We run crop-spraying crews on small and terraced fields, where tractors cannot turn, and we maintain our own machines. We need a battery-powered spraying drone with six rotors, 300 a year.

1. It carries 10 L (10 kg) of liquid. Take-off mass is 28 kg at most.
2. It flies for 10 minutes from a full tank on two of the packs we already own: 76 x 190 x 64 mm, 1.95 kg, 22.2 V, 16 Ah, 400 A peak, with a QS10 socket in one end.
3. Full thrust is at least twice the take-off weight, for gusts at field edges.
4. Spray flow can be set from 1 to 4.5 L/min, over a 4 m swath from 2 m above the crop. Crews change the 110° flat-fan tips by hand.
5. No more than 0.3 L stays in the tank when it sprays at up to 10° nose down.
6. Our filling spout is 40 mm across.
7. For the pickup it packs into 950 x 950 mm of floor and 620 mm of height. One person does this without tools.
8. Everything except the landing gear stays 80 mm above the ground, for stubble. The gear takes landings at twice the full weight.
9. It works in pesticide and fertiliser spray and is hosed down daily.
10. The pilot can tell front from back at 100 m.
11. Blades, legs and nozzles get broken, and we pay for them. Crews must be able to change them at the field edge with hex keys.
12. The price aim is EUR 2,500 each without packs. Processes and suppliers are open.

# The design

**What 28 kg asks of each rotor**

At the mass limit the weight is 28 x 9.81 = 275 N, or 46 N per rotor in hover. I size each rotor and arm for 100 N. Six give 600 N, 2.2 times the weight.

Six rotors stand on a 1,280 mm circle with 584 mm propellers, which leaves 640 - 584 = 56 mm between tips.

**Where ten litres and two packs go**

The liquid leaves during the flight, so the tank sits under the centre, between the legs. The packs lie on a tray over the tank, under the centre's lower shell, and slide in from the nose. Packs on top would need a deck through the weather cover.

The centre is two 2 mm aluminium plates, 42 mm apart, with the arm roots clamped between them. Their spacing gives the joints depth without thick metal.

**Arms that fold past square**

The fold must keep the nozzles out of the stubble. They hang 251 mm below the arm, 301 mm out from the hinge. In a downward fold they would swing on a radius of √(301² + 251²) = 392 mm, which leaves 425 - 392 = 33 mm above the ground. So the arms fold sideways on upright pins. At 90° the pods would still span about 1,040 mm. At 115° the machine packs into about 860 x 800 mm. The blades swing on their bolts and lie along the arms.

At full thrust the hinge sees 100 N x 0.301 m = 30 N m. The joint tries to open about the arm's stop screw, 12 mm above the lock. That makes 2.5 kN. Even if the lock bolt takes it all, its 5 mm nose bears it in shear, at 130 MPa, so no load pushes it out. A knob pulls it against a spring, and no tool is needed. A set screw stops the open arm and takes up wear.

**Aluminium tubes, because of the price**

Carbon arm tubes would save about 0.3 kg in all but cost more, so the tubes are 6061-T6, 30 x 1 mm. If the final motors overrun 28 kg, carbon can win back that 0.3 kg. At the outer root clamp the moment is 100 N x 0.498 m = 50 N m. Over a section modulus of 639 mm³ that is 78 MPa. At the rivet hole by the hinge the plain stress is 50 MPa, or about 150 MPa at the hole's edge. Yield is about 240 MPa.

**Motors and propellers**

Each 180 rpm/V motor drives its propeller directly. At 55 A it gives 55 x 60/(2π x 180) = 2.9 N m, against an estimated 2.6 N m at full thrust. Torque follows thrust, so hover at 28 kg takes about 1.2 N m, which is the motor's continuous rating. There is no margin there. At 24 kg it is about 1.0 N m. One that overheats can drop the machine on someone, so a motor with a higher continuous rating must be picked by heat runs in the pod before release. All six may add 28 - 26.9 = 1.1 kg at most.

Two 10 x 22 x 6 mm bearings carry the shaft, and a circlip takes the thrust. Torque passes from the magnet ring through the rotor cap to the hub, so the shaft does not carry it. The blades are moulded in glass-filled nylon, cheap enough to break. Each pulls 2.1 kN on its root at full speed; fatigue and creep there must be worked out before release. Two ribs tie each root eye to the aerofoil.

**Pods, shells and tank at 300 machines a year**

Six pods each make 1,800 pairs of castings a year, enough to pay for dies. Milling these thin, finned boxes would not fit the price. They part on the tube's axis and clamp it. The motor controller lies on the lower half's ribbed floor, in the rotor's wash.

There is one cover and one lower shell per machine, so they are vacuum-formed in ASA on cheap moulds. The tank is rotomoulded HDPE with necks and blind insert bosses welded on. Blow-moulding tools would be hard to recover at 300 a year. Hinges, clamps and leg sockets are milled from 6061.

**Draining and spraying**

The tank floor rises 10° from the sump to the nose, so it comes level at 10° nose down. The sump's mouth, 10 mm behind the bend, then stands 1.7 mm higher and traps about 0.16 L. The bought pump gives 5 L/min. Four nozzles hang under the two side rotors and the two tail rotors, at 320 and 640 mm either side of the centreline. Size 04 tips cover the upper flows, and 01 and 02 tips the lower.

**Legs that lean out**

The legs splay 22° to clear the tank. A landing at twice the weight puts 28 x 9.81 x 2/4 = 137 N on each. At the socket's mouth that makes 137 x 0.138 = 19 N m, or 70 MPa in the 20 x 1 mm tube. A pillar above each socket passes the moment to both plates, which resist it edge on.

**Power, compass and hoses**

Two packs in series give 44.4 V. Hover at 3.1 kW draws 70 A, and all motors at their limit draw 6 x 55 = 330 A, within the packs' 400 A. The main leads have no fuse, because a blown one would stop every rotor. But a short in an arm's leads, which bend at every fold, could start a fire. So each arm has its own 60 A fuse, above the 55 A that its motor may draw, and a blown one stops one rotor only. It is soldered to the power board, so replacing it is workshop work. Before release, tests must show that it clears a short before the packs' own protection cuts off, and that the full machine can land on the other five. Pulling a pack's plug is the only isolation.

The compass stands on a mast on the right arm, and the main leads run on the left, about 280 mm away. One lead alone at 260 A would make 186 µT there. The pair, 14.5 mm apart where it drops through the shell, makes about 186 x 14.5/280 = 10 µT. That is half the earth's horizontal field, and the right arm's leads pass 110 mm under the compass too. The flight controller must correct for both.

Arm leads pass through the hollow hinges, with slack coiled in the inner tubes. Hoses run under the arms in clips.

**Assembly and repair**

The lower plate, lower shell and legs come first, then the tank, lifted between the legs, the skids and the power board. Each arm is finished on the bench and laid in its clamps. The upper plate, flight controller, antenna, cover, propellers and packs follow.

Blades and legs come off with hex keys, and nozzles unscrew by hand. Taking a motor out also means drilling a rivet in the pod or unsoldering the motor's plug, which is workshop work.

**Check against the brief**

The model still has the present motors.

1. Payload and mass: to be weighed with the stronger motors fitted. The budget is 13.9 kg with packs, 23.9 kg full. The aluminium pieces may add 3 kg, which makes 26.9 kg and leaves 1.1 kg for what those motors add. The tank's 10 L is to be checked by filling.
2. Ten minutes: missed until heat runs have picked the stronger motors, because the present ones have no margin in hover at 28 kg. The packs' energy is to be tested. At 3.1 kW it uses 517 of 710 Wh. At 26.9 kg it would use about 620 Wh, and at 28 kg, with heavier motors, about 655 Wh. Both exceed the usual 80% discharge, 568 Wh. The machine must draw less, unless the buyer lets the liquid sprayed on the way count.
3. Thrust: not shown. 2.2 times the weight at 28 kg rests on an estimated 100 N a rotor, 9% over the need, to be confirmed on a thrust stand before the motors are picked.
4. Flow: 0.8 to 5 L/min by pump and tip ratings. Tips: met, by hand, under quarter-turn caps. Swath: to be tested, since rotor wash reshapes the fans.
5. Residue: estimated at 0.2 L, to be tested.
6. Spout: met, with a 48 mm bore. The shell overhangs the front of the bore by 18 mm, 94 mm above the rim, so a long spout has to lean about 10° toward the tail.
7. Packing: met, at about 860 x 800 mm and 550 mm high. The folded arms nest and must be swung in together, so one-person folding is to be tested. Hinge friction of 1.1 N m holds each arm where it is left, but a strap must be added for the drive.
8. Clearance: met, at 92 mm under the outlet elbow. Landing: 70 MPa in the legs and up to 93 MPa in the pillars by calculation, and double on one skid, below yield. One leg alone would reach 280 MPa and bend, so its real share must be worked out. Drop test to follow.
9. Spray and washing: to be tested. The fold joints have no seals; a foam plug in each tube root is meant to keep liquid out of the centre, and seals must follow if it leaks.
10. Direction: not shown. The nose arms' red hinges, 34 mm thick, are near the eye's limit at 100 m, and all six lamps are alike. They need different colours fore and aft, then a test.
11. Field repairs: met for legs, with hex keys, and for nozzles, by hand. Blades also change with hex keys, in pairs matched by weight; whether they run smoothly without balancing in the workshop is to be tested.
12. Price: not costed. Aluminium tubes, cast pods, formed shells and the rotomoulded tank serve it.

design.py (build123d, millimetres) builds the pieces and their assembly, and ends with product, the parts list, where each made piece names the folder of its shop programs. Its other words: bodies: what moves as one, the first standing still; joins: how the copies of a body hold; joints: a tree, each at 0 in the pose drawn; stops: copies that meet at the end of a range; springs: their two ends; cables: drawn only; order: each copy with the way it comes from, and how far; show: about six seconds of the product at work; carries: the load of its use; yearly: how many are made in a year; spec: the ratings, loads, sizes and flows of such a product; drives: what moves each axis; tools: tool points with their payload; balances: it walks, flies, swims or balances. Part 1 of 4:

FILE: design.py
import functools
import math

from build123d import *


UP = (Align.CENTER, Align.CENTER, Align.MIN)
DOWN = (Align.CENTER, Align.CENTER, Align.MAX)
CUT = Mode.SUBTRACT
SIDES = (1, -1)


def polar(r, degrees):
    return r * math.cos(math.radians(degrees)), r * math.sin(math.radians(degrees))


def lean(height, degrees):
    return height * math.tan(math.radians(degrees))


# ---- Layout: the nose is at +y; an arm's own x runs outward along its tube
WHEELBASE, ARM_Z = 1280, 425
ROTOR_R = WHEELBASE / 2
ARM_ANGLES = range(0, 360, 60)
NOSE_ARMS, SPRAY_ARMS = (1, 2), (0, 3, 4, 5)
ROTOR_ANGLES = (83, 144, 24, 80, 149, 41)
BLADE_ANGLES = (14, 0, 2, -3, -4, 5, -4, 3, -5, 1, 2, 0)
RUBBER_GRIP, FOAM_GRIP, PUSH_FIT = 0.6, 1, 0.04
M3_CLEAR, M4_CLEAR, RIVET_HOLE, SHELL_HOLE = 3.4, 4.5, 3.3, 4
SLIT, SLIT_SAW = 1, 40  # the pinch clamps' slit, and the saw that cuts it

# ---- Centre frame
PLATE_T, PLATE_GAP = 2, 42
PLATE_IN, PLATE_OUT = PLATE_GAP / 2, PLATE_GAP / 2 + PLATE_T
PLATE_R, PLATE_LOBE, PLATE_EAR, HATCH_D = 147, 36, 9, 156
WINDOW_R, WINDOW_D, CABLE_WINDOWS = 92, 35, (150, 210, 270, 330)
CLAMP_RS, CLAMP_W, CLAMP_H, CLAMP_T, CLAMP_SCREW_Y = (92, 138), 46, 20, 8, 19
DOWEL_D, DOWEL_L = 3, 8
BELLY_POSTS, BELLY_POST_H = [(sx * 28, sy * 126) for sx in SIDES for sy in SIDES], 20
BRACKET_T, BRACKET_W, BRACKET_FOOT, BRACKET_DROP, BRACKET_RIVETS, CLINCH_HOLE = 1.5, 14, 46, 7, (28, 39), 4.2

# ---- Shells
COVER_WALL, BELLY_WALL, SHELL_DRAFT, SHELL_CORNER, SHELL_EDGE, SEAM = 1.6, 1.5, 3, 10, 5, 1
ARM_FACE = 162  # from the centre to the flats that the arms pass through
FLANK = ((152, 47), (135, 109))  # the wall between a side arm and its neighbour
BELLY_DEPTH = PLATE_OUT + BELLY_POST_H + BELLY_WALL
ROOF = [(70, -185, 19), (142, -120, 26), (168, -40, 28), (168, 45, 28), (142, 120, 29), (65, 165, 28)]
CROWN = [(60, -85, 46), (95, -30, 46), (95, 35, 46), (60, 80, 46)]
SPINE = [(38, -168, 20), (48, -95, 51), (50, -20, 57), (46, 70, 55), (36, 138, 30), (60, -95, 20), (62, 70, 20), (40, 138, 20)]
COVER_SCREW_ALONG, COVER_SCREW_Z = 16, 11
SEAL_W, SEAL_T, SEAL_WEB = 6, 1, 1.6  # a T-strip: its back laps the seam from inside, and its web is squeezed between the rims
LEG_PORT_PLAY, BOOT_LAP, BOOT_T, BOOT_GRIP = 1.2, 3, 2, 1.2
LEAD_D, LEAD_X, LEAD_Y, LEAD_PORT_D = 6.5, -86, 49, 10  # the battery's plus and minus leads run side by side, on the side away from the compass
LEAD_PORTS = [(LEAD_X - side * LEAD_D / 2, LEAD_Y - side * LEAD_D) for side in SIDES]
LEAD_SHELL_HOLES = [(-x, y) for x, y in LEAD_PORTS]  # the lower shell is turned over to fit it
WIRE_PORTS, WIRE_PORT_D, KEEL_LEADS = ((128, -32), (-128, 32)), 16, (2.5, 2)  # an XT30 plug passes the open port
COLLAR_NECK, COLLAR_D, COLLAR_LIP, COLLAR_GROOVE = 36, 43, 3, 3

# ---- Arms and their folding hinges
TUBE_D, TUBE_WALL, TUBE_BORE = 30, 1, 30.1
TUBE_ROOT, HINGE_R, FOLD = 85, 339, 115
PLUG_D, PLUG_T, PLUG_LEADS_R, ARM_LEADS = TUBE_D - 2 * TUBE_WALL + FOAM_GRIP, 4, 7, ((4, 0), (4, 180), (2, 90))  # a foam plug in the tube's root; diameter and angle of each lead
SLEEVE_D, SLEEVE_L, SLEEVE_SEAT, CABLE_BORE, CABLE_MOUTH, HINGE_RIVET_X = 34, 50, 8, 26, 28, 21
FLANGE_T, FLANGE_H, FLANGE_SIDE, FLANGE_CORNER = 10, 35, 19, 3.2
PINCH_XS, PINCH_Y, PINCH_H, PINCH_REACH, PINCH_L, PINCH_BLEND = (35, 44), 22, 10, 25.5, 22, 5.2
SLEEVE_SAW_AT = (38, 32)  # where the slitting saw stops
PIN_Y, PIN_D, PIN_HEAD_D, PIN_PLAY, PIN_END, PIN_KEY = 25, 5, 7, 0.04, 8.5, 3
KNUCKLE_R, KNUCKLE_H, KNUCKLE_PLAY, SPUR_R, SPUR_REACH = 5.5, 14, 0.5, 2.5, 6.5
DISC_SPRING, DISC_CONE = (10, 5.2, 0.5), 0.06  # DIN 2093 A 10, its cone pressed down from 0.25; the friction washer has the same sizes
LOCK_X, LOCK_IN, LOCK_OUT, LOCK_GAP, LOCK_TIP = -5, 23.5, 36, 0.5, -11
LOCK_NECK, LOCK_BODY_L, LOCK_KNOB = 9, 20, (12, 4.5)
LOCK_FIT, LOCK_PRESS, LOCK_BORE, LOCK_WALL, LOCK_GUIDE, LOCK_RELIEF = 8, 0.03, 6, 1.5, 7.5, (2.3, 1.2)
LOCK_D, LOCK_STROKE, LOCK_STEP, LOCK_STEM, LOCK_SEAT = 5, 5, 4.4, 3.5, (7, 5.2, 6)  # the seat: across, bore, long
LOCK_SPRING = dict(wire=0.6, outer=5.8, active_coils=6, free_length=15, fitted_length=LOCK_BODY_L - LOCK_WALL - LOCK_GUIDE)  # 5 N shut, 12 N pulled
STOP_AT, STOP_D = (-17, 12), 5  # a set screw is the open stop; it is run in until the bolt just snaps home, and so takes up play and wear
LUG_POCKET, LUG_POCKET_AT = (7, 9, 17), (-29.5, 10.5)
FLANGE_POCKET, FLANGE_POCKET_AT = (5, 4), (-18.5, 12)  # drilled, because no end mill reaches past the sleeve
CLIP_RS, CLIP_W, CLIP_WALL, CLIP_LUG, CLIP_SCREW_Z, CLIP_HOSE_Z = (233, 441), 8, 2, 7, -21.5, -31

# ---- Motor pods: the origin is on the rotor's axis, level with the tube's
POD_R, POD_DECK, POD_DEPTH, POD_WALL, POD_DECK_T = 36.5, 7, 25, 2.5, 3
POD_DRAFT, POD_CORE_DRAFT = 2, 3
NECK_R, NECK_END, NECK_START, TUBE_STOP, NECK_GAP = 18, -91, -38.5, -46, 0.4
FIN_PITCH, FINS, FIN_START, FIN_R, FIN_TOP, FIN_LAND = 4.5, 11, -88, 21.5, 13, 0.4
EAR_XS, EAR_Y, EAR_H, POD_RIVET_X = (-79, -70), 20.5, 6, -62
NOSE_X, NOSE_W, NOSE_DEPTH, NOSE_BULGE, NOSE_BOW = 51, 42, 17, 1, 90
LENS_W, LENS_H, LENS_T, LENS_FLUTES = 32, 12, 3.6, 9
RIB_PITCH, RIB_H, RIB_T = 6, 4, 2.4
GATE_Y = POD_R + 0.2  # a flat pad where the die's gate is cut off
POD_SCREWS, POD_SCREW_SEAT = [(20, side * 19.5) for side in SIDES], 5
DROP_SCREW_Y, DRAIN_X, DRAIN_D = 14.5, 21, 2.5
ESC_SIZE, ESC_X = (39, 32, 11), -7.5
MR60_SIZE, MR60_PITCH, MR60_X = (8, 21, 16), 6.5, 2  # AMASS MR60, for the three phases

# ---- Motors
BELL_D, BELL_BORE, BELL_Z, BELL_H = 72, 68, 10, 20
STATOR_D, STATOR_BORE, STATOR_H, STATOR_Z, STATOR_SLOTS, MAGNETS, AIR_GAP = 62, 40, 15, 12, 24, 28, 0.5
BASE_D, BASE_T, BASE_PILOT, BASE_FOOT, BASE_TOP, BASE_BORE, BASE_PCD, BASE_THREAD = 70, 2, 26, 5, 29.5, 19.5, 33, 9
PHASE_X, PHASE_D, BASE_WAYS, BASE_WAY_R, BASE_WAY_D = -27, 8, 8, 16, 5.5
BEARING_D, BEARING_W, BEARING_LAND, SHAFT_D, BEARING_FIT = 22, 6, 13.8, 10, 0.01  # 6900; pressed into the base (N7), while the shaft (g5) slides through by hand
WAVE_T, PRELOAD_WASHER = 0.15, (13.5, 10.2)  # three waves, pressed from 1.7 to 1 high: 20 N on both bearings, the same way as the thrust
SHAFT_SEAT, SHAFT_PRESS, SHAFT_HEAD, SHAFT_END, CIRCLIP = 12, 0.04, (15, 1.5), 2.5, (9.6, 1.1)  # groove to DIN 471
CAP_UNDER, CAP_RIM, CAP_TOP, CAP_GROOVE, CAP_VANES, CAP_POCKET = 30.5, 35, 37, (70, 1.5), 8, (11, 24, 3.5)

# ---- Propellers, 23 x 8.8 inch
PROP_D, PIVOT_R, PIVOT_D = 584, 20, 5
HUB_D, HUB_T, HUB_PCD, HUB_ANGLES, POST_W, POST_GAP = 30, 6, 23, (60, 120, 240, 300), 10, 0.2
ROOT_R, ROOT_T, ROOT_L, ROOT_BOSS_R, ROOT_DRAFT, STRAP_T = 9.5, 10, 12, 7, 1, 3
SPAR_W, SPAR_END, SPAR_END_H, SPAR_ENDS = 3.6, 64, 2, ((3.5, 2.6), (-3.5, 0.7))  # two ribs run from the eye out into the aerofoil, and end at these y, z
BUSH_D, PIVOT_CLEAR, WASHER_SIZE, WASHER_T, WAVE_GAP = 8, 5.2, (16, 8.4), 0.5, 0.9  # a wave washer, pressed from 1.6 high with 32 N, sets the friction
POST_H, STRAP_SCREWS, STRAP_THREAD = WAVE_GAP + ROOT_T + 2 * WASHER_T, [(side * 5.5, 0) for side in SIDES], 9
HUB_TOP = CAP_TOP + HUB_T
BLADE_Z, STRAP_Z = HUB_TOP + WAVE_GAP + WASHER_T + ROOT_T / 2, HUB_TOP + POST_H
BLADE_FOLD, BLADE_EDGE = 92, 0.9
BLADE = [  # from the pivot; leading edge y, z; trailing edge y, z; thickness
    (2, 8.8, 0, -8.8, 0, 4), (9, 9, 0, -9, 0, 4), (19, 12, 0.6, -16, -1.8, 4.1), (32, 14, 2.3, -28, -6, 4.3), (50, 15.5, 4.5, -35, -10.3, 4.4), (75, 16, 5.5, -34.5, -11, 4.2),
    (105, 15.6, 5, -30.5, -8.6, 3.9), (135, 14.8, 4.2, -26.5, -6, 3.5), (165, 13.8, 3.4, -22.8, -3.9, 3.1), (195, 12.8, 2.8, -19.3, -2.3, 2.6),
    (220, 11.8, 2.4, -16.4, -1.4, 2.3), (245, 10.7, 2.1, -13.5, -0.8, 2), (260, 10.1, 1.9, -11.8, -0.5, 1.8), (PROP_D / 2 - PIVOT_R, 9.5, 1.8, -10.5, -0.3, 1.6)]
BLADE_TIP = 5

# ---- Landing gear: a leg's own z runs up its tube, its x outward
LEG_D, LEG_BORE, LEG_SPLAY, LEG_Y = 20, 20.1, 22, 78
SKID_D, SKID_WALL, SKID_BORE, SKID_L, SKID_X, SKID_Z = 16, 1.5, 16.1, 480, 263, 16
FOAM_D, FOAM_L, FOAM_END = 32, 96, 4
RING_D, LUG_W, LUG_REACH, LUG_SCREW, LUG_BLEND = 25, 12, 20.5, 16.5, 4.2
SOCKET_L, SOCKET_SEAT, SOCKET_EAR, SOCKET_FLANGE_Z, SOCKET_SCREW_Y, SOCKET_PINCH_Z = 48, 8, 22, 10, 17, -41
SOCKET_SAW_AT = (-28, -34)
PILLAR, PILLAR_TOE, PILLAR_EAR, PILLAR_FOOT, PILLAR_THREAD = (14, 8), 26, 9, 8, 10
TEE_R, TEE_H, TEE_SEAT, TEE_PINCH_Z = 10.5, 36, 10, 21
HANGER_Z, HANGER_H, HANGER_ARM, HANGER_W, HANGER_T = 233, 22, 40, 14, 6
LEG_TOP = (ARM_Z - PLATE_OUT - SKID_Z) / math.cos(math.radians(LEG_SPLAY))
LEG_HANGER = (HANGER_Z - SKID_Z) / math.cos(math.radians(LEG_SPLAY))
LEG_TOP_X = SKID_X - LEG_TOP * math.sin(math.radians(LEG_SPLAY))
LEG_L = LEG_TOP - SOCKET_SEAT - TEE_SEAT
LEG_PORT_X = LEG_TOP_X + lean(BELLY_DEPTH - PLATE_OUT, LEG_SPLAY)

# ---- Tank, 10 litres and an air space
TANK_WALL, TANK_EDGE, TANK_TOP, TANK_WAIST, TANK_KEEL = 3, 10, 278, 228, 146
KEEL_KNEE, KEEL_FALL = -126, 10  # ahead of the sump the floor rises, so that it drains in nose-down flight
KEEL_Z = TANK_KEEL + TANK_EDGE
TANK_TAIL = [(110, -211, TANK_WAIST), (24, -166, KEEL_Z)]
TANK_CORNERS = [*TANK_TAIL, (129, -143, TANK_TOP - TANK_EDGE), (149, -128, TANK_WAIST), (138, -108, 192), (73, KEEL_KNEE, KEEL_Z),
                (129, 182, TANK_TOP - TANK_EDGE), (110, 225, TANK_TOP - TANK_EDGE), (149, 170, TANK_WAIST), (120, 232, TANK_WAIST),
                *[(x, y, KEEL_Z + lean(y - KEEL_KNEE, KEEL_FALL)) for x, y in ((128, -90), (140, 165), (112, 225))]]
TROUGH, TROUGH_DEPTH, TROUGH_RIBS, SADDLE_DEPTH = (72, -108, 110), 14, (-42, 0, 42), 6  # half width, from y, to y
FILLER_Y, TURRET_D, TURRET_CORNER, TURRET_TOP, SUMP_Y = -181, 78, 20, 264, -146
FILLER_NECK = dict(thread=60, pitch=3, length=22, flange=68, spigot=54, bore=48)
SUMP_NECK = dict(thread=32, pitch=2, length=21, flange=39, spigot=26, bore=20)
NECK_FLANGE_T, GASKET_T, FILLER_CAP, SUMP_CAP = 3, 2, (72, 24, 4), (41, 20, 8)  # caps: across, high, lid
INSERT_D, INSERT_L, BOSS_D, BOSS_L, BOSS_FLANGE = 5, 8, 12, 11, (17, 2)
TAIL_INSERT_X = 18
TRAY_SIZE, TRAY_Y, TRAY_POST_H, TRAY_POSTS = (240, 204), 57, 18, [(side * 112, y) for side in SIDES for y in (-35, 122)]
TRAY_Z = TANK_TOP + BOSS_FLANGE[1] + TRAY_POST_H
PACK_SIZE, PACK_X, PACK_Y, PACK_PLUG_Z = (76, 190, 64), 38.5, 47, 22
LIP_W, LIP_H, GRIP_SIZE, GRIP_XS = 140, 14, (8, 170, 1), (-69.5, -7.5, 7.5, 69.5)  # the tray's lip and its rubber strips
STRAP_YS, STRAP_W, WEBBING_T = (5, 105), 20, 1.5
LEAD_CLIP_X, LEAD_CLIP_Y = 12, 134

# ---- Pump and spray gear, measured as if the keel were level
PUMP_PLATE_T, PUMP_INSERTS = 3, [(side * 48, y) for side in SIDES for y in (-8, 82)]
PUMP_PLATE_Z = TANK_KEEL - BOSS_FLANGE[1] - PUMP_PLATE_T
PUMP_Y, PUMP_AXIS, PUMP_PORT_Y, PUMP_FEET = 8, 27, 104, [(side * 31, y) for side in SIDES for y in (22, 52)]
METER_AT, METER_AXIS, METER_FEET = (-70, 36), 14, [(side * 16, 0) for side in SIDES]
HOSE_D, SUCTION_D, HOSE_WALL = 6, 8, 1
DROP_D, DROP_BORE, DROP_L, DROP_SLEEVE = 16, 16.2, 150, 21
DROP_FLANGE, DROP_SOCKET_L, DROP_SEAT, DROP_RIVET = (36, 2.5), 38, 8, 8
HOLDER_L, HOLDER_BORE, HOLDER_SEAT, HOLDER_NECK = 16, 16.1, 8, 19.5
HOLDER_COLLAR, HOLDER_REACH, HOLDER_SCREW, HOLDER_SAW_AT = 10, 17.5, 14, (-27.2, 7)
NOZZLE_THREAD, NOZZLE_STEM, NOZZLE_L, NOZZLE_VALVE_Z, CAP_TEETH = 14, 7.5, 36, -13, 12
CAP_LUG_D, CAP_LUG_R, CAP_LUG_Z = 3, 11, 3.5
UNION_AT, UNION_SLOPE, UNION_L, RELEASE_L = (586, 0, -52), 27, 30, 3.2
HOSE_HOLE, HOSE_HOLE_DROP = 8.5, 6.5  # where the hose enters the drop rod, under the socket
ELBOW_TURN, ELBOW_AXIS, ELBOW_REACH = 200, 15.5, 23.5

# ---- Antenna
MAST_R, MAST_D, MAST_L, MAST_FOOT, MAST_CLAMP_W, MAST_BOSS = 195, 6, 87, 20, 10, 32
SEAT_D, SEAT_T, SEAT_BOSS, ANTENNA_D, ANTENNA_H, GLAND_Y = 30, 2, (10, 12), 62, 15, -25

# ---- Electronics
BOARD_D, BOARD_T, BOARD_POST_H, DECK_POST_H = 126, 1.6, 10, 20
BOARD_POSTS = [(sx * 15, sy * 24) for sx in SIDES for sy in SIDES]
BOARD_Z = -PLATE_IN + BOARD_POST_H
DECK_Z, DECK_SIZE = BOARD_Z + BOARD_T + DECK_POST_H, (42, 60)
XT60_R, XT60_PITCH, XT60_SIZE = 44, 7.2, (8.2, 15.6, 16)  # AMASS XT60
XT30_AT, XT30_PITCH, XT30_SIZE = [(side * 9, -54) for side in SIDES], 5, (5.2, 10.2, 10)  # AMASS XT30
FUSE_R, FUSE_SIZE = 36, (8, 12, 4)  # one for each arm, between the arm sockets
LEAD_PAD_R, LEAD_PAD_ANGLES = 52, (159, 141)  # plus, minus
LEAD_PADS = [polar(LEAD_PAD_R, a) for a in LEAD_PAD_ANGLES]
PLUG_H = 8
PAD_T, CONTROLLER_SIZE = 3, (40, 54, 18)
SIGNAL_PORTS = [(side * 14, y) for side in SIDES for y in range(-20, 21, 8)]
GH_SIZE, GH_SUNK = (7.5, 4.15, 5.7), 3.7  # JST GHR-05V-S
MODULE_R, PMU_SIZE, RECEIVER_SIZE, STATUS_Y = 104, (44, 30, 12), (40, 24, 10), -150


# ======== Helpers
def both_sides(points):
    """The points and their mirror images in x, in order round an outline."""
    return [(side * p[0], *p[1:]) for side in SIDES for p in points[::side]]


def turned(*outline):
    """A body of revolution about z from (radius, z) corners."""
    with BuildPart() as body:
        with BuildSketch(Plane.XZ):
            Polygon(*outline, align=None)
        revolve(axis=Axis.Z)
    return body.part


def faceted(corners, radius=0):
    """A convex body over corner points, grown by a radius that rounds its edges."""
    with BuildPart() as body:
        ConvexPolyhedron(corners)
        if radius:
            offset(amount=radius, kind=Kind.ARC)
    return body.part


def rod(d, start, way, length):
    return Solid.make_cylinder(d / 2, length, Plane(origin=start, z_dir=way))


def ring(outside, inside, height):
    return turned((inside / 2, 0), (outside / 2, 0), (outside / 2, height), (inside / 2, height))


def near(vertices, *points, within=0.5):
    return [v for v in vertices if any(math.dist((v.X, v.Y), p) < within for p in points)]


def lugged_ring(d, lugs, blend):
    """A disc with lugs (angle, reach, width), blended in with the cutter's radius."""
    with BuildSketch() as outline:
        Circle(d / 2)
        for angle, reach, width in lugs:
            Rectangle(reach, width, rotation=angle, align=(Align.MIN, Align.CENTER))
        corners = [v for v in outline.vertices() if len([e for e in outline.edges().filter_by(GeomType.LINE) if v.distance_to(e) < 1e-6]) == 1]
        fillet(corners, blend)
        fillet([v for v in outline.vertices() if any(abs(math.hypot(v.X, v.Y) - math.hypot(reach, width / 2)) < 1e-6 for _, reach, width in lugs)], 1)
    return outline.sketch


def saw_cut(plane, start, stop, d=SLIT_SAW):
    """What a slitting saw takes as it runs in a plane from start to stop."""
    with BuildPart() as cut:
        with BuildSketch(plane):
            SlotCenterPoint(((start[0] + stop[0]) / 2, (start[1] + stop[1]) / 2), stop, d)
        extrude(amount=SLIT / 2, both=True)
    return cut.part


def pinch_hole(seat, way, width):
    """Clearance from the screw's seat to the slit, M3 beyond it."""
    return [rod(M3_CLEAR, seat, way, width / 2), rod(3, seat, way, width)]


def tube(d, length, holes=(), wall=TUBE_WALL):
    """A tube along z with holes (diameter, z, side) through one wall."""
    with BuildPart() as piece:
        Cylinder(d / 2, length, align=UP)
        Cylinder(d / 2 - wall, length, align=UP, mode=CUT)
        for hole, z, side in holes:
            add(rod(hole, (0, 0, z), (side, 0, 0), d), mode=CUT)
    return piece.part


# ======== Places
def arm_place(k):
    return Location((0, 0, ARM_Z), (0, 0, ARM_ANGLES[k]))


def leg_place(side, y):
    """On the skid's axis, under a leg."""
    return Pos(side * SKID_X, y, SKID_Z) * Rot(0, 0, 90 - 90 * side) * Rot(0, -LEG_SPLAY, 0)


def along(way, at=(0, 0, 0)):
    return Plane(origin=at, z_dir=way).location


def flank_place(sx, sy):
    """On the seam below a cover screw, x pointing out of the wall."""
    a, b = (Vector(sx * x, sy * y, 0) for x, y in FLANK)
    run = (b - a).normalized()
    return Plane(origin=a + run * COVER_SCREW_ALONG, x_dir=(sx * abs(run.Y), sy * abs(run.X), 0), z_dir=(0, 0, 1)).location


LEGS = [leg_place(side, y) for side in SIDES for y in (-LEG_Y, LEG_Y)]
FLANKS = [flank_place(sx, sy) for sx in SIDES for sy in SIDES]
COVER_SCREW = Pos(-lean(COVER_SCREW_Z, SHELL_DRAFT), 0, COVER_SCREW_Z) * Rot(0, 90 - SHELL_DRAFT, 0)  # on the cover's outside
ROOT_SCREWS = [(Rot(0, 0, a) * Pos(r, side * CLAMP_SCREW_Y)).position for a in ARM_ANGLES for r in CLAMP_RS for side in SIDES]
LEG_TOPS = [(side * LEG_TOP_X, y) for side in SIDES for y in (-LEG_Y, LEG_Y)]
SOCKET_SCREWS = [(x, y + side * SOCKET_SCREW_Y) for x, y in LEG_TOPS for side in SIDES]
LEG_PORTS = [Pos(side * LEG_PORT_X, y) * Rot(0, 0, 90 - 90 * side) for side in SIDES for y in (-LEG_Y, LEG_Y)]
KEEL = Pos(0, KEEL_KNEE, KEEL_Z) * Rot(KEEL_FALL, 0, 0) * Pos(0, -KEEL_KNEE, -KEEL_Z)


def tank_insert_places():
    """Over the hangers, under the tray, under the keel and in the tail; z points out of the wall."""
    (_, y0, z0), (_, y1, z1) = TANK_TAIL
    out = Vector(0, z1 - z0, y0 - y1).normalized()
    tail = [Vector(side * TAIL_INSERT_X, y0 + (y1 - y0) / 4, z0 + (z1 - z0) / 4) + out * TANK_EDGE for side in SIDES]
    return ([leg * Pos(-HANGER_ARM, 0, LEG_HANGER) * Rot(180, 0, 0) for leg in LEGS] + [Pos(x, y, TANK_TOP) for x, y in TRAY_POSTS]
            + [KEEL * Pos(x, y, TANK_KEEL) * Rot(180, 0, 0) for x, y in PUMP_INSERTS] + [along(out, at) for at in tail])


# ======== Centre frame
def plate_outline():
    with BuildSketch() as outline:
        Polygon(*[(Rot(0, 0, a) * Pos(PLATE_R, y)).position for a in ARM_ANGLES for y in (-PLATE_LOBE, PLATE_LOBE)], align=None)
        fillet(outline.vertices(), 12)
        with Locations(*ROOT_SCREWS):
            Circle(M3_CLEAR / 2, mode=CUT)
    return outline.sketch


def make_lower_plate():
    with BuildPart() as plate:
        with BuildSketch():
            add(plate_outline())
            with Locations(*[(x, y) for x, y in SOCKET_SCREWS if abs(y) > LEG_Y]):
                Circle(PLATE_EAR)
            with PolarLocations(WINDOW_R, 6, 30):
                Circle(WINDOW_D / 2, mode=CUT)
            with Locations(*BOARD_POSTS, *BELLY_POSTS):
                Circle(M3_CLEAR / 2, mode=CUT)
            with Locations(*SOCKET_SCREWS):
                Circle(M4_CLEAR / 2, mode=CUT)
            with PolarLocations(sum(CLAMP_RS) / 2, 6):
                RectangleRounded(26, 34, 6, mode=CUT)
        extrude(amount=PLATE_T)
    return plate.part


def make_upper_plate():
    with BuildPart() as plate:
        with BuildSketch():
            add(plate_outline())
            Circle(HATCH_D / 2, mode=CUT)
            with Locations(*[flank * Pos(-x, 0) for flank in FLANKS for x in BRACKET_RIVETS]):
                Circle(RIVET_HOLE / 2, mode=CUT)
            with PolarLocations(sum(CLAMP_RS) / 2, 6):
                RectangleRounded(26, 34, 6, mode=CUT)
            with Locations(*LEG_TOPS):
                Circle(M4_CLEAR / 2, mode=CUT)
            with Locations(*[polar(MODULE_R, a) for a in (38, 142, 218, 322)]):
                Circle(13, mode=CUT)
        extrude(amount=PLATE_T)
    return plate.part


def root_clamp(hole):
    with BuildPart() as clamp:
        with BuildSketch(Plane.YZ):
            with Locations((0, CLAMP_H / 2 - PLATE_IN)):
                Rectangle(CLAMP_W, CLAMP_H)
            Circle(TUBE_D / 2, mode=CUT)
        extrude(amount=CLAMP_T / 2, both=True)
        with Locations(*[(0, side * CLAMP_SCREW_Y) for side in SIDES]):
            Cylinder(hole / 2, PLATE_IN, align=DOWN, mode=CUT)
    return clamp.part


def make_root_saddle():
    with BuildPart() as saddle:
        add(root_clamp(3))
        Cylinder(DOWEL_D / 2, PLATE_IN, align=DOWN, mode=CUT)  # a dowel in the inner saddle, where the tube is not bent, keeps the arm from turning
    return saddle.part


def make_root_cap():
    return root_clamp(M3_CLEAR)


def make_cover_bracket():
    """In a flank's frame: the foot lies on the upper plate, the leg against the cover's wall."""
    top, low = PLATE_OUT + BRACKET_T, COVER_SCREW_Z - BRACKET_DROP
    outer = [(-COVER_WALL - lean(z, SHELL_DRAFT), z) for z in (top, low)]
    dx, dz = polar(BRACKET_T, SHELL_DRAFT)
    inner = [(outer[1][0] - dx, low - dz), (-COVER_WALL - lean(PLATE_OUT, SHELL_DRAFT) - BRACKET_T, PLATE_OUT)]
    with BuildPart() as bracket:
        with BuildSketch(Plane.XZ) as side:
            Polygon((-BRACKET_FOOT, PLATE_OUT), (-BRACKET_FOOT, top), *outer, *inner, align=None)
            fillet(near(side.vertices(), outer[0]), 2 * BRACKET_T)
            fillet(near(side.vertices(), inner[1]), BRACKET_T)
        extrude(amount=BRACKET_W / 2, both=True)
        with Locations(*[(-x, 0, top) for x in BRACKET_RIVETS]):
            Cylinder(RIVET_HOLE / 2, BRACKET_T, align=DOWN, mode=CUT)
        with Locations(COVER_SCREW):
            Cylinder(CLINCH_HOLE / 2, 5, align=DOWN, mode=CUT)
    return bracket.part


# ======== Shells: both are drawn open side down, as they are formed
def shell_walls(inset, height, skirt):
    def on_face(x, side):
        return x, side * (ARM_FACE - x / 2) / math.sin(math.radians(60))

    (x0, y0), (x1, y1) = FLANK
    half = [(41, -175), (58, -166), on_face(65, -1), (x1, -y1), (x0, -y0), (ARM_FACE, -34), (ARM_FACE, 34), (x0, y0), (x1, y1), on_face(53, 1), (40, 151)]
    with BuildSketch() as seam:
        Polygon(*both_sides(half), align=None)
        fillet(seam.vertices(), SHELL_CORNER)
    with BuildPart() as walls:
        for z in (-skirt, height):
            with BuildSketch(Plane.XY.offset(z)):
                add(seam.sketch)
                if inset + lean(z, SHELL_DRAFT):
                    offset(amount=-inset - lean(z, SHELL_DRAFT))
        loft(ruled=True)
    return walls.part


@functools.cache
def cover_body(inset=0, skirt=0):
    blend = 20
    roof = faceted(both_sides([(x, y, z - blend) for x, y, z in ROOF + CROWN] + [(x, y, -40) for x, y, _ in ROOF]), blend - inset)
    spine = faceted(both_sides([(x, y, z - SHELL_EDGE) for x, y, z in SPINE]), SHELL_EDGE - inset)
    walls = shell_walls(inset, 62, skirt)
    with BuildPart() as body:
        add(walls)
        add(roof, mode=Mode.INTERSECT)
        sides = body.faces().filter_by(lambda f: abs(f.normal_at().Z) < 0.1)
        fillet([e for f in sides for e in f.edges() if e.bounding_box().min.Z > 5], SHELL_EDGE - 1 - inset)
        add(spine)
    return body.part


@functools.cache
def belly_body(inset=0, skirt=0):
    walls = shell_walls(inset, BELLY_DEPTH - inset, skirt)
    with BuildPart() as body:
        add(walls)
        fillet(body.faces().sort_by(Axis.Z)[-1].edges(), SHELL_EDGE - inset)
    return body.part


def arm_notches():
    return [rod(COLLAR_NECK, (*polar(ARM_FACE - 8, a), 0), (*polar(1, a), 0), 10) for a in ARM_ANGLES]


def make_cover():
    outside, inside = cover_body(), cover_body(COVER_WALL, 1)
    with BuildPart() as cover:
        add(outside)
        add([inside, *arm_notches()], mode=CUT)
        split(bisect_by=Plane.XY.offset(SEAM / 2))
        with Locations(*[flank * COVER_SCREW for flank in FLANKS]):
            Cylinder(SHELL_HOLE / 2, 8, mode=CUT)
    return cover.part


def socket_flange(stretch=1):
    half = [(x * stretch, y) for x, y in ((RING_D / 2 + 0.5, 7), (5, SOCKET_EAR), (-8, SOCKET_EAR), (-LUG_REACH, LUG_W / 2 + 2))]
    with BuildSketch() as flange:
        Polygon(*half, *[(x, -y) for x, y in half[::-1]], align=None)
        fillet(flange.vertices(), 4)
    return flange.sketch


SLANT = 1 / math.cos(math.radians(LEG_SPLAY))


def leg_port(margin):
    """The socket's flange passes it along the leg."""
    flange = socket_flange(SLANT)
    with BuildSketch() as port:
        add(flange)
        offset(amount=margin)
    return port.sketch


def belly_ports():
    """The openings in the floor, mirrored in x because the shell is turned over to fit it."""
    port = leg_port(LEG_PORT_PLAY)
    with BuildSketch() as ports:
        with Locations(*LEG_PORTS):
            add(port)
        with Locations(*[(-x, y) for x, y in WIRE_PORTS]):
            Circle(WIRE_PORT_D / 2)
    return ports.sketch


def make_lower_shell():
    outside, inside, ports = belly_body(), belly_body(BELLY_WALL, 1), belly_ports()
    with BuildPart() as shell:
        add(outside)
        add([inside, *arm_notches()], mode=CUT)
        split(bisect_by=Plane.XY.offset(SEAM / 2))
        with BuildSketch(Plane.XY.offset(BELLY_DEPTH)):
            add(ports)
            with Locations(*BELLY_POSTS, (0, STATUS_Y)):
                Circle(SHELL_HOLE / 2)
            with Locations(*LEAD_SHELL_HOLES):
                Circle(LEAD_PORT_D / 2)
        extrude(amount=-SHELL_EDGE, mode=CUT)
    return shell.part


@functools.cache
def seam_tape():
    outside, wall, inside = (shell_walls(inset, SEAL_W / 2, 0) for inset in (0.2, BELLY_WALL, BELLY_WALL + SEAL_T))
    with BuildPart() as tape:
        add(outside)
        mirror(about=Plane.XY)
        with Locations((0, 0, -SEAM / 2)):
            Box(3 * ARM_FACE, 3 * ARM_FACE, SEAL_WEB, align=UP, mode=Mode.INTERSECT)
        add([wall, wall.mirror(Plane.XY)])
        add([inside, inside.mirror(Plane.XY), *arm_notches()], mode=CUT)
    return tape.part


def make_seam_seal(k):
    """From the collar of arm k to the next: it is stuck on the lower shell's rim, and the cover is pressed down on it and screwed."""
    return seam_tape().solids().sort_by(Axis((0, 0, 0), (*polar(1, ARM_ANGLES[k] + 30), 0)))[-1]


def make_leg_boot():
    """Stuck over a leg's port, it grips the socket."""
    patch = leg_port(LEG_PORT_PLAY + BOOT_LAP)
    with BuildSketch() as hole:
        SlotOverall(RING_D * SLANT - BOOT_GRIP, RING_D - BOOT_GRIP)
        Rectangle(LUG_REACH * SLANT - BOOT_GRIP / 2, LUG_W - BOOT_GRIP, align=(Align.MAX, Align.CENTER))
        fillet([v for v in hole.vertices() if -RING_D / 2 - 1 < v.X < -RING_D / 4 and v.Y], LUG_BLEND)
    with BuildPart() as boot:
        with BuildSketch():
            add(patch)
            with Locations((lean(BOOT_T / 2, LEG_SPLAY), 0)):
                add(hole.sketch, mode=CUT)
        extrude(amount=BOOT_T)
    return boot.part


def make_arm_collar():
    """A grommet round the tube; the shells' walls lie in its groove, below z = 0."""
    r, neck, lip = (TUBE_D - RUBBER_GRIP) / 2, COLLAR_NECK / 2, COLLAR_D / 2
    with BuildPart() as collar:
        with BuildSketch(Plane.XZ) as section:
            Polygon((r, COLLAR_LIP), (r, -COLLAR_GROOVE - 2), (lip - 1, -COLLAR_GROOVE - 2), (lip - 1, -COLLAR_GROOVE), (neck, -COLLAR_GROOVE), (neck, 0), (lip, 0), (lip, COLLAR_LIP), align=None)
            fillet(near(section.vertices(), (lip, COLLAR_LIP)), 2)
        revolve(axis=Axis.Z)
    return collar.part


INNER_L = HINGE_R - SLEEVE_SEAT - TUBE_ROOT
OUTER_L = ROTOR_R + TUBE_STOP - HINGE_R - SLEEVE_SEAT
INNER_HOLES = [(3.1, CLAMP_RS[0] - TUBE_ROOT, 1), (RIVET_HOLE, INNER_L + SLEEVE_SEAT - HINGE_RIVET_X, -1)]
OUTER_HOLES = [(RIVET_HOLE, HINGE_RIVET_X - SLEEVE_SEAT, -1), (RIVET_HOLE, OUTER_L + POD_RIVET_X - TUBE_STOP, -1)]


def make_inner_tube():
    return tube(TUBE_D, INNER_L, INNER_HOLES)


def make_outer_tube():
    return tube(TUBE_D, OUTER_L, OUTER_HOLES)


def make_tube_plug():
    """It holds the leads off the tube's edge, and keeps out what runs in at the hinge."""
    with BuildPart() as plug:
        with BuildSketch():
            Circle(PLUG_D / 2)
            for d, angle in ARM_LEADS:
                with Locations(polar(PLUG_LEADS_R, angle)):
                    Circle(d / 2, mode=CUT)
        extrude(amount=PLUG_T)
    return plug.part


def flange_plan(side, knuckle):
    """A hinge flange from above, on the inner (-1) or outer (1) side of the joint, with or without its knuckle."""
    with BuildSketch() as plan:
        if side < 0:
            low = LOCK_GAP - LOCK_IN
            Polygon((0, low), (0, FLANGE_SIDE), (-FLANGE_T, FLANGE_SIDE), (-FLANGE_T, low), align=None)
            fillet(near(plan.vertices(), (0, low)), FLANGE_CORNER)
        else:  # the lock's lug reaches over the inner flange
            Polygon((0, FLANGE_SIDE), (0, -LOCK_IN), (LOCK_TIP, -LOCK_IN), (LOCK_TIP, -LOCK_OUT), (FLANGE_T, -LOCK_OUT), (FLANGE_T, FLANGE_SIDE), align=None)
            fillet(near(plan.vertices(), (0, -LOCK_IN)), FLANGE_CORNER)
            fillet(near(plan.vertices(), (LOCK_TIP, -LOCK_OUT), (FLANGE_T, -LOCK_OUT)), 2)
        if not knuckle:
            fillet(near(plan.vertices(), (0, FLANGE_SIDE)), FLANGE_CORNER)
            return plan.sketch
        back = [(side * FLANGE_T, FLANGE_SIDE), Vector(0, PIN_Y) + Vector(polar(KNUCKLE_R, 90 - side * 60))]
        with Locations((0, PIN_Y)):
            Circle(KNUCKLE_R)
        if side > 0:  # the spur lands on the inner flange when the arm is folded
            spur = Vector(0, PIN_Y) + Vector(-SPUR_REACH, FLANGE_SIDE - PIN_Y + SPUR_R).rotate(Axis.Z, -FOLD)
            with Locations(spur):
                Circle(SPUR_R)
            back = [back[0], spur + Vector(polar(SPUR_R, 25)), spur + Vector(polar(SPUR_R, 152)), Vector(0, PIN_Y) + Vector(polar(KNUCKLE_R, 152))]
        Polygon(*[(0, PIN_Y), (0, FLANGE_SIDE), *back][::side], align=None)
        fillet(near(plan.vertices(), (0, PIN_Y - KNUCKLE_R), within=0.1), FLANGE_CORNER)
    return plan.sketch


def lug_pockets():
    with BuildSketch(Plane.YZ.offset(LOCK_TIP)) as pockets:
        with Locations(*[(LUG_POCKET_AT[0], side * LUG_POCKET_AT[1]) for side in SIDES]):
            RectangleRounded(*LUG_POCKET[:2], 2.5)
    return pockets.sketch


FLANGE_POCKETS = [(-FLANGE_T, FLANGE_POCKET_AT[0], side * FLANGE_POCKET_AT[1]) for side in SIDES]


def hinge_half(side):
    section = lugged_ring(SLEEVE_D, [(0, PINCH_REACH, PINCH_H)], PINCH_BLEND)
    plain, knuckled, pockets = flange_plan(side, False), flange_plan(side, True), lug_pockets()
    with BuildPart() as half:
        with BuildSketch(Plane.YZ.offset(side * FLANGE_T)):
            add(section)
        extrude(amount=side * (SLEEVE_L - FLANGE_T))
        with BuildSketch():  # the pinch lug stops short of the flange
            with Locations((side * (FLANGE_T + SLEEVE_L - PINCH_L) / 2, SLEEVE_D / 2 + 10)):
                RectangleRounded(SLEEVE_L - PINCH_L - FLANGE_T, 20, FLANGE_CORNER)
            with Locations((side * FLANGE_T, FLANGE_SIDE + 5)):
                Rectangle(5, 10)
        extrude(amount=FLANGE_H / 2, both=True, mode=CUT)
        middle = KNUCKLE_H / 2 + (KNUCKLE_PLAY if side < 0 else 0)
        extrude(knuckled if side > 0 else plain, amount=middle, both=True)
        for z in (middle, -FLANGE_H / 2):
            extrude(Pos(0, 0, z) * (plain if side > 0 else knuckled), amount=FLANGE_H / 2 - middle, dir=(0, 0, 1))
        add([rod(TUBE_BORE, (side * SLEEVE_SEAT, 0, 0), (side, 0, 0), SLEEVE_L), rod(CABLE_BORE, (0, 0, 0), (side, 0, 0), SLEEVE_L)], mode=CUT)
        add(Solid.make_cone(CABLE_MOUTH / 2, CABLE_BORE / 2, (CABLE_MOUTH - CABLE_BORE) / 2, Plane(origin=(0, 0, 0), z_dir=(side, 0, 0))), mode=CUT)  # the cables slide over this edge
        add(saw_cut(Plane.XY, (side * 2 * SLEEVE_L, SLEEVE_SAW_AT[1]), (side * SLEEVE_SAW_AT[0], SLEEVE_SAW_AT[1])), mode=CUT)
        for x in PINCH_XS:
            add(pinch_hole((side * x, PINCH_Y, PINCH_H / 2), (0, 0, -1), PINCH_H), mode=CUT)
        add(rod(RIVET_HOLE, (side * HINGE_RIVET_X, 0, 0), (0, 0, 1), SLEEVE_D), mode=CUT)
        with Locations((0, PIN_Y)):
            Cylinder(PIN_D / 2, FLANGE_H, mode=CUT)
        if side > 0:
            add([rod(LOCK_FIT, (LOCK_X, -LOCK_OUT, 0), (0, 1, 0), LOCK_OUT - LOCK_IN + FLANGE_CORNER), rod(STOP_D, (0, *STOP_AT), (1, 0, 0), FLANGE_T)], mode=CUT)
            extrude(pockets, amount=LUG_POCKET[2], mode=CUT)
        else:
            add([rod(LOCK_SEAT[0], (LOCK_X, LOCK_GAP - LOCK_IN, 0), (0, 1, 0), LOCK_SEAT[2] + 0.5), rod(PIN_HEAD_D, (0, PIN_Y, 0), (0, 0, 1), FLANGE_H)], mode=CUT)
            add([rod(FLANGE_POCKET[0], at, (1, 0, 0), FLANGE_POCKET[1]) for at in FLANGE_POCKETS], mode=CUT)
    return half.part


def make_inner_hinge():
    return hinge_half(-1)


def make_outer_hinge():
    return hinge_half(1)


def make_hinge_pin(stock=0):
    """Its shoulder presses the middle knuckle onto a friction washer with the disc springs' 650 N: 1.1 N m holds a folded arm.
    Hardened; stock is what turning leaves on the journals for the grinder."""
    r, head = ((d - PIN_PLAY) / 2 + stock for d in (PIN_D, PIN_HEAD_D))
    top, step, low, end = FLANGE_H / 2, KNUCKLE_H / 2, -FLANGE_H / 2, -FLANGE_H / 2 - PIN_END
    with BuildPart() as pin:
        add(turned((0, top), (head - 0.4, top), (head, top - 0.4), (head, step), (r, step), (r, low + 2), (r - stock, low), (r - stock, end + 0.5), (r - stock - 0.5, end), (0, end)))
        with BuildSketch(Plane.XY.offset(top)):
            RegularPolygon(PIN_KEY / 2, 6, major_radius=False)
        extrude(amount=-PIN_KEY, mode=CUT)
        with Locations((0, 0, top)):
            Cylinder(PIN_KEY / 2, PIN_KEY + 1, align=DOWN, mode=CUT)
    return pin.part


# The lock is a captive spring bolt: pulled by its knob to fold or open the arm, it snaps 4.5 deep into a hardened seat. Its parts stand on the lug's inner face.
def make_lock_body():
    fit, neck, bore, hole, lug = (LOCK_FIT + LOCK_PRESS) / 2, LOCK_NECK / 2, LOCK_BORE / 2, LOCK_STEM / 2 + 0.05, LOCK_OUT - LOCK_IN
    return turned((bore, 0), (fit - 0.3, 0), (fit, 0.6), (fit, lug), (neck, lug), (neck, LOCK_BODY_L), (hole, LOCK_BODY_L), (hole, LOCK_BODY_L - LOCK_WALL), (bore, LOCK_BODY_L - LOCK_WALL))


LOCK_STOP, LOCK_END = LOCK_BODY_L - LOCK_WALL - LOCK_STROKE, LOCK_BODY_L + LOCK_KNOB[1]


def make_lock_bolt(stock=0):
    """Its parallel nose bears 0.9 kN in shear at full thrust, and no load pushes it out. Hardened; stock is left for the grinder."""
    nose, guide = ((d - PIN_PLAY) / 2 + stock for d in (LOCK_D, LOCK_BORE))
    step, stem, thread, core, relief = LOCK_STEP / 2, LOCK_STEM / 2, 1.5, LOCK_RELIEF[0] / 2, LOCK_BODY_L + LOCK_RELIEF[1]
    return turned((0, -LOCK_STROKE), (nose - 0.6 - stock, -LOCK_STROKE), (nose, 0.6 + stock - LOCK_STROKE), (nose, 0), (guide, 0), (guide, LOCK_GUIDE), (step, LOCK_GUIDE), (step, LOCK_STOP), (stem, LOCK_STOP),
                  (stem, LOCK_BODY_L), (core, LOCK_BODY_L), (core, relief), (thread, relief), (thread, LOCK_END - 0.3), (thread - 0.3, LOCK_END), (0, LOCK_END))


def make_lock_knob():
    r, high = LOCK_KNOB[0] / 2, LOCK_KNOB[1]
    return turned((1.5, 0), (LOCK_NECK / 2, 0), (r, high / 2), (r, high - 0.5), (r - 0.5, high), (1.5, high))


def make_lock_spring():
    return ring(LOCK_SPRING["outer"], LOCK_SPRING["outer"] - 2 * LOCK_SPRING["wire"], LOCK_SPRING["fitted_length"])


def make_lock_seat(stock=0):
    r, bore, long = (LOCK_SEAT[0] + LOCK_PRESS) / 2 + stock, LOCK_SEAT[1] / 2, LOCK_SEAT[2]
    return turned((bore, 0), (r, 0), (r, 0.3 + stock - long), (r - 0.3 - stock, -long), (bore, -long))


def hose_clip_blank():
    with BuildPart() as clip:
        with BuildSketch() as outline:
            Circle(TUBE_D / 2 + CLIP_WALL)
            Rectangle(CLIP_LUG, -CLIP_HOSE_Z, align=(Align.CENTER, Align.MAX))
            with Locations((0, CLIP_HOSE_Z)):
                Circle(HOSE_D / 2 + CLIP_WALL + 0.2)
                Circle(HOSE_D / 2 + 0.2, mode=CUT)
            Circle(TUBE_D / 2, mode=CUT)
            Rectangle(1.4, -CLIP_HOSE_Z, align=(Align.CENTER, Align.MAX), mode=CUT)
        extrude(amount=CLIP_W / 2, taper=0.7)
        mirror(about=Plane.XY)
    return clip.part


def make_hose_clip():
    blank = hose_clip_blank()
    with BuildPart() as clip:
        add(blank)
        add(rod(M3_CLEAR, (-CLIP_LUG, CLIP_SCREW_Z, 0), (1, 0, 0), 2 * CLIP_LUG), mode=CUT)
    return clip.part


# ======== Motor pods: two die castings that part on the tube's axis; side is 1 for the upper, -1 for the lower
def cone(r, z0, z1, degrees, at=(0, 0)):
    """Radius r at z0, narrowing toward z1 by the draft."""
    return Solid.make_cone(r, r - lean(abs(z1 - z0), degrees), abs(z1 - z0), Plane(origin=(*at, z0), z_dir=(0, 0, z1 - z0)))


def wedge(*corners):
    """A faceted body over corners (x, y, z) and their mirror images in y."""
    return faceted([(x, side * y, z) for x, y, z in corners for side in SIDES])


def half_barrel(r, x0, x1, side, degrees):
    """Half a cylinder along x, its ends drafted."""
    run = lean(r + 1, degrees)
    return rod(2 * r, (x0 - 1, 0, 0), (1, 0, 0), x1 - x0 + 2) & wedge((x0, r + 2, 0), (x1, r + 2, 0), (x0 + run, r + 1, side * (r + 1)), (x1 - run, r + 1, side * (r + 1)))

@functools.cache
def pod_outside(side):
    fin_xs = [x for x in (FIN_START + FIN_PITCH * i for i in range(FINS)) if side < 0 or x not in EAR_XS]  # none under the screws' heads
    fins = [Pos(x, 0, 0) * Rot(0, 90, 0) * turned((0, -1.4), (NECK_R - 1, -1.4), (FIN_R, -0.6), (FIN_R, 0.6), (NECK_R - 1, 1.4), (0, 1.4)) for x in fin_xs]
    fins += [rod(2 * (NECK_R + FIN_LAND), (FIN_START, 0, 0), (1, 0, 0), FIN_PITCH * (FINS - 1))] if side > 0 else []  # a low step edges the smooth back
    neck = half_barrel(NECK_R, NECK_END, NECK_START if side > 0 else -25, side, POD_DRAFT)
    nose_in, nose_out, front = NOSE_W / 2 + 3, NOSE_W / 2, NOSE_X + 2 * NOSE_BULGE
    bow = cone(NOSE_BOW, 0, side * POD_DEPTH, POD_DRAFT, (NOSE_X + NOSE_BULGE - NOSE_BOW, 0))
    if side > 0:
        masses = [cone(POD_R, 0, POD_DECK, POD_DRAFT), wedge((-58, 17, 0), (-20, 30, 0), (-56, 15, POD_DECK), (-20, 29.5, POD_DECK)),
                  wedge((22, nose_in, 0), (front, nose_out, 0), (22, nose_in - 1, POD_DECK), (POD_R, nose_out, POD_DECK), (front, nose_out - 0.5, 1.5)) & bow]
    else:
        tub = cone(POD_R, 0, -POD_DEPTH, POD_DRAFT)
        masses = [tub.fillet(2.5, tub.faces().sort_by(Axis.Z)[0].edges()), wedge((-58, 17, 0), (-20, 30, 0), (-57, 8, -15), (-24, 18, 2 - POD_DEPTH), (-20, 28, -18)),
                  wedge((22, nose_in, 0), (front, nose_out, 0), (22, nose_in - 1, 4 - POD_DEPTH), (front, nose_out - 1, -NOSE_DEPTH)) & bow]
    with BuildPart() as pod:
        add(fins)
        with Locations((NECK_END, 0, 0)):
            Box(120, 60, FIN_TOP if side > 0 else 30, align=UP if side > 0 else DOWN, mode=Mode.INTERSECT)
        add([neck, *masses, wedge((-8.6, GATE_Y, 0), (8.6, GATE_Y, 0), (-8.5, GATE_Y - 0.08, side * 2.4), (8.5, GATE_Y - 0.08, side * 2.4))])  # the last is the gate's pad
        with BuildSketch():
            with Locations((sum(EAR_XS) / 2, 0)):
                RectangleRounded(EAR_XS[1] - EAR_XS[0] + 8, 2 * EAR_Y + 8, 3)
        extrude(amount=side * (EAR_H if side > 0 else EAR_H + 1), taper=POD_DRAFT)
        if side < 0:  # cooling ribs and the drop rod's bosses
            for x in range(-4 * RIB_PITCH, 5 * RIB_PITCH, RIB_PITCH):
                reach = 12 if x > 2 * RIB_PITCH else min(math.sqrt(31 ** 2 - x * x), 40 - 2 * x)
                with BuildSketch(Plane.XY.offset(-POD_DEPTH)):
                    with Locations((x, 0)):
                        SlotOverall(2 * reach, RIB_T, rotation=90)
                extrude(amount=-RIB_H, taper=POD_CORE_DRAFT)
            add([cone(3.3, -POD_DEPTH, -POD_DEPTH - RIB_H, POD_DRAFT, (0, s * DROP_SCREW_Y)) for s in SIDES])
            add([cone(4.2, -POD_DEPTH - 1, -POD_SCREW_SEAT, POD_CORE_DRAFT, at) for at in POD_SCREWS], mode=CUT)
    return pod.part


@functools.cache
def pod_room(side):
    """What the die's core forms: the tube's seat, the controller's room and the lamp's."""
    inner = POD_R - POD_WALL
    seat = half_barrel(TUBE_D / 2, NECK_END - 3, TUBE_STOP + 0.8, side, POD_CORE_DRAFT)
    way = half_barrel(TUBE_D / 2 - 2.5, TUBE_STOP - 5, NECK_START - POD_WALL if side > 0 else -25, side, POD_CORE_DRAFT)
    with BuildPart() as room:
        if side > 0:
            high = POD_DECK - POD_DECK_T
            add([cone(inner, 0, high, POD_CORE_DRAFT), wedge((-44, 17, 0), (-20, 26, 0), (-43.5, 16.5, high), (-20, 25.5, high)), wedge((25, 14, 0), (43, 14, 0), (25, 13.5, high), (36, 13.5, high), (42.5, 13.8, 1.5))])
            add([cone(4.5, high + 1, -1, POD_CORE_DRAFT, at) for at in POD_SCREWS], mode=CUT)
            add(cone(BASE_PILOT / 2 + 0.3, high - 1, POD_DECK, POD_CORE_DRAFT))
            add(wedge((NECK_END - 1, 30, 0), (-POD_R - 1, 30, 0), (NECK_END - 1, 30, NECK_GAP), (-POD_R - 3, 30, NECK_GAP)))  # the gap that lets the clamp close
        else:
            floor, wall = POD_WALL - POD_DEPTH, NOSE_X - POD_WALL
            well = cone(inner, 0, floor, POD_CORE_DRAFT)
            add([well.fillet(1, well.faces().sort_by(Axis.Z)[0].edges()), wedge((-43, 18.5, 0), (-20, 26.5, 0), (-42, 10, -15), (-24, 16, floor + 2.5), (-20, 24, -16)),
                 wedge((25, NOSE_W / 2, 0), (wall, NOSE_W / 2 - POD_WALL, 0), (25, NOSE_W / 2 - 1.5, floor + 4.5), (wall - lean(NOSE_DEPTH - POD_WALL, POD_CORE_DRAFT), NOSE_W / 2 - 3.5, POD_WALL - NOSE_DEPTH))])
            add([cone(6.6, floor - 1, 1, POD_CORE_DRAFT, at) for at in POD_SCREWS], mode=CUT)
            add(wedge((wall - 3, LENS_W / 2, 0), (NOSE_X + 3, LENS_W / 2, 0), (wall - 3, LENS_W / 2 - 0.6, -LENS_H), (NOSE_X + 3, LENS_W / 2 - 0.6, -LENS_H)))
        for x, y in POD_SCREWS:  # each boss is tied to the wall
            low, high = (0, POD_DECK) if side > 0 else (0, -POD_DEPTH)
            add(Pos(x, y) * Rot(0, 0, math.degrees(math.atan2(y, x))) * wedge((0, 3.5, low), (9, 3.5, low), (0, 3.5 + lean(abs(high), POD_CORE_DRAFT), high), (9, 3.5 + lean(abs(high), POD_CORE_DRAFT), high)), mode=CUT)
        add([seat, way])
    return room.part


BASE_SCREWS = [polar(BASE_PCD / 2, a) for a in range(45, 360, 90)]
EAR_SCREWS = [(x, side * EAR_Y) for x in EAR_XS for side in SIDES]
DROP_SCREWS = [(0, side * DROP_SCREW_Y) for side in SIDES]


def pod_half(side, holes):
    outside, room = pod_outside(side), pod_room(side)
    with BuildPart() as half:
        add(outside)
        add(room, mode=CUT)
        for d, points in holes:
            with Locations(*points):
                Cylinder(d / 2, 70, mode=CUT)
    return half.part


def make_pod_top():
    return pod_half(1, [(M3_CLEAR, EAR_SCREWS + BASE_SCREWS), (3, POD_SCREWS), (RIVET_HOLE, [(POD_RIVET_X, 0)]), (PHASE_D, [(PHASE_X, 0)])])


def make_pod_tub():
    return pod_half(-1, [(3, EAR_SCREWS + DROP_SCREWS), (M3_CLEAR, POD_SCREWS), (DRAIN_D, [(DRAIN_X, 0)])])


def make_lamp_lens():
    """Drawn lying on its back: it drops into the nose's notch, its flange behind the wall."""
    half, low = LENS_W / 2 - 0.2, LENS_W / 2 - 0.8
    with BuildPart() as lens:
        with BuildSketch():
            Polygon((-half - 1, -0.1), (-low - 1, -LENS_H - 1), (low + 1, -LENS_H - 1), (half + 1, -0.1), align=None)
        extrude(amount=-1.2)
        with BuildSketch():
            Polygon((-half, -0.1), (-low, 0.2 - LENS_H), (low, 0.2 - LENS_H), (half, -0.1), align=None)
        extrude(amount=LENS_T, taper=1)
        with BuildSketch(Plane.XZ):  # bowed like the nose, and fluted to spread the light
            with Locations((0, LENS_T - NOSE_BOW)):
                Circle(NOSE_BOW)
                with PolarLocations(NOSE_BOW + 1.3, LENS_FLUTES, 82, 16, endpoint=True):
                    Circle(1.7, mode=CUT)
        extrude(amount=2 * LENS_H, both=True, mode=Mode.INTERSECT)
    return lens.part


# ======== Motors
BASE_WAY_PLACES = [polar(BASE_WAY_R, (i + 0.5) * 360 / BASE_WAYS) for i in range(BASE_WAYS)]


def make_motor_base():
    seat, bore, top = (BEARING_D - BEARING_FIT) / 2, BASE_BORE / 2, POD_DECK + BASE_T
    with BuildPart() as base:
        add(turned((seat + 0.3, BASE_FOOT), (BASE_PILOT / 2 - 0.3, BASE_FOOT), (BASE_PILOT / 2, BASE_FOOT + 0.3), (BASE_PILOT / 2, POD_DECK), (BASE_D / 2, POD_DECK), (BASE_D / 2, top),
                   (STATOR_BORE / 2 + 1, top), (STATOR_BORE / 2 + 1, STATOR_Z), (STATOR_BORE / 2 - 0.03, STATOR_Z), (STATOR_BORE / 2 - 0.03, BASE_TOP - 0.5), (STATOR_BORE / 2 - 0.53, BASE_TOP),
                   (seat + 0.3, BASE_TOP), (seat, BASE_TOP - 0.3), (seat, BASE_TOP - BEARING_W), (bore, BASE_TOP - BEARING_W), (bore, BASE_FOOT + BEARING_W), (seat, BASE_FOOT + BEARING_W), (seat, BASE_FOOT + 0.3)))
        with Locations(*BASE_SCREWS):
            Cylinder(1.5, POD_DECK + BASE_THREAD, align=UP, mode=CUT)
            Cylinder(1.25, BASE_TOP, align=UP, mode=CUT)
        with Locations((PHASE_X, 0)):
            Cylinder(PHASE_D / 2, BASE_TOP, align=UP, mode=CUT)
        with Locations(*BASE_WAY_PLACES):  # they lighten the stator's seat
            Cylinder(BASE_WAY_D / 2, BASE_TOP, align=UP, mode=CUT)
    return base.part


HUB_SCREWS = [polar(HUB_PCD / 2, a) for a in HUB_ANGLES]


def make_rotor_cap():
    r, spigot, low, seat = BELL_D / 2, BELL_BORE / 2 - 0.03, STATOR_Z + STATOR_H, BELL_Z + BELL_H
    groove, width = CAP_GROOVE
    with BuildPart() as cap:
        add(turned((SHAFT_SEAT / 2, CAP_UNDER), (spigot - 2, CAP_UNDER), (spigot - 2, low), (spigot - 0.3, low), (spigot, low + 0.3), (spigot, seat), (groove / 2, seat), (groove / 2, seat + width),
                   (r, seat + width), (r, CAP_RIM - 0.6), (r - 0.6, CAP_RIM), (HUB_D / 2, CAP_TOP), (SHAFT_SEAT / 2, CAP_TOP)))
        with Locations(*HUB_SCREWS):
            Cylinder(1.5, CAP_TOP, align=UP, mode=CUT)
        with BuildSketch(Plane.XY.offset(CAP_UNDER)):  # the webs between these pockets stir the air over the windings
            with PolarLocations(CAP_POCKET[1], CAP_VANES):
                RectangleRounded(CAP_POCKET[0], CAP_POCKET[0] + 1, 3.2)
        extrude(amount=CAP_POCKET[2], mode=CUT)
    return cap.part


def make_motor_shaft(stock=0):
    """Hardened; stock is what turning leaves on the two seats for the grinder."""
    r, seat, (head, rise), (groove, width) = (SHAFT_D - BEARING_FIT) / 2 + stock, (SHAFT_SEAT + SHAFT_PRESS) / 2 + stock, SHAFT_HEAD, CIRCLIP
    return turned((0, SHAFT_END), (r - 0.4 - stock, SHAFT_END), (r, SHAFT_END + 0.4 + stock), (r, BASE_FOOT - width), (groove / 2, BASE_FOOT - width), (groove / 2, BASE_FOOT), (r, BASE_FOOT), (r, CAP_UNDER),
                  (seat - 0.3 - stock, CAP_UNDER), (seat, CAP_UNDER + 0.6 + 2 * stock), (seat, CAP_TOP), (head / 2 - 0.03, CAP_TOP), (head / 2 - 0.03, CAP_TOP + rise - 0.3), (head / 2 - 0.33, CAP_TOP + rise), (0, CAP_TOP + rise))


# ======== Propellers; blades are paired by weight to 0.1 g, and each bell and propeller is balanced before it flies
def make_propeller_hub():
    with BuildPart() as hub:
        with BuildSketch() as plan:
            Circle(HUB_D / 2)
            SlotCenterToCenter(2 * PIVOT_R, 2 * ROOT_R - 2)
            fillet([v for v in plan.vertices() if abs(math.hypot(v.X, v.Y) - HUB_D / 2) < 0.01], 4.2)
        extrude(amount=HUB_T)
        with Locations((0, 0, HUB_T)):  # the post carries the strap and stops the blades
            Box(2 * (PIVOT_R - ROOT_R - POST_GAP), POST_W, POST_H, align=UP)
        Cylinder(SHAFT_HEAD[0] / 2, SHAFT_HEAD[1] + 0.3, align=UP, mode=CUT)
        with Locations(*[(x, y, HUB_T + POST_H) for x, y in STRAP_SCREWS]):
            Cylinder(1.5, STRAP_THREAD, align=DOWN, mode=CUT)
            Cylinder(1.25, STRAP_THREAD + 1.5, align=DOWN, mode=CUT)
        with Locations(*HUB_SCREWS):
            Cylinder(M3_CLEAR / 2, HUB_T, align=UP, mode=CUT)
        with GridLocations(2 * PIVOT_R, 0, 2, 1):
            Cylinder(PIVOT_D / 2, HUB_T, align=UP, mode=CUT)
    return hub.part
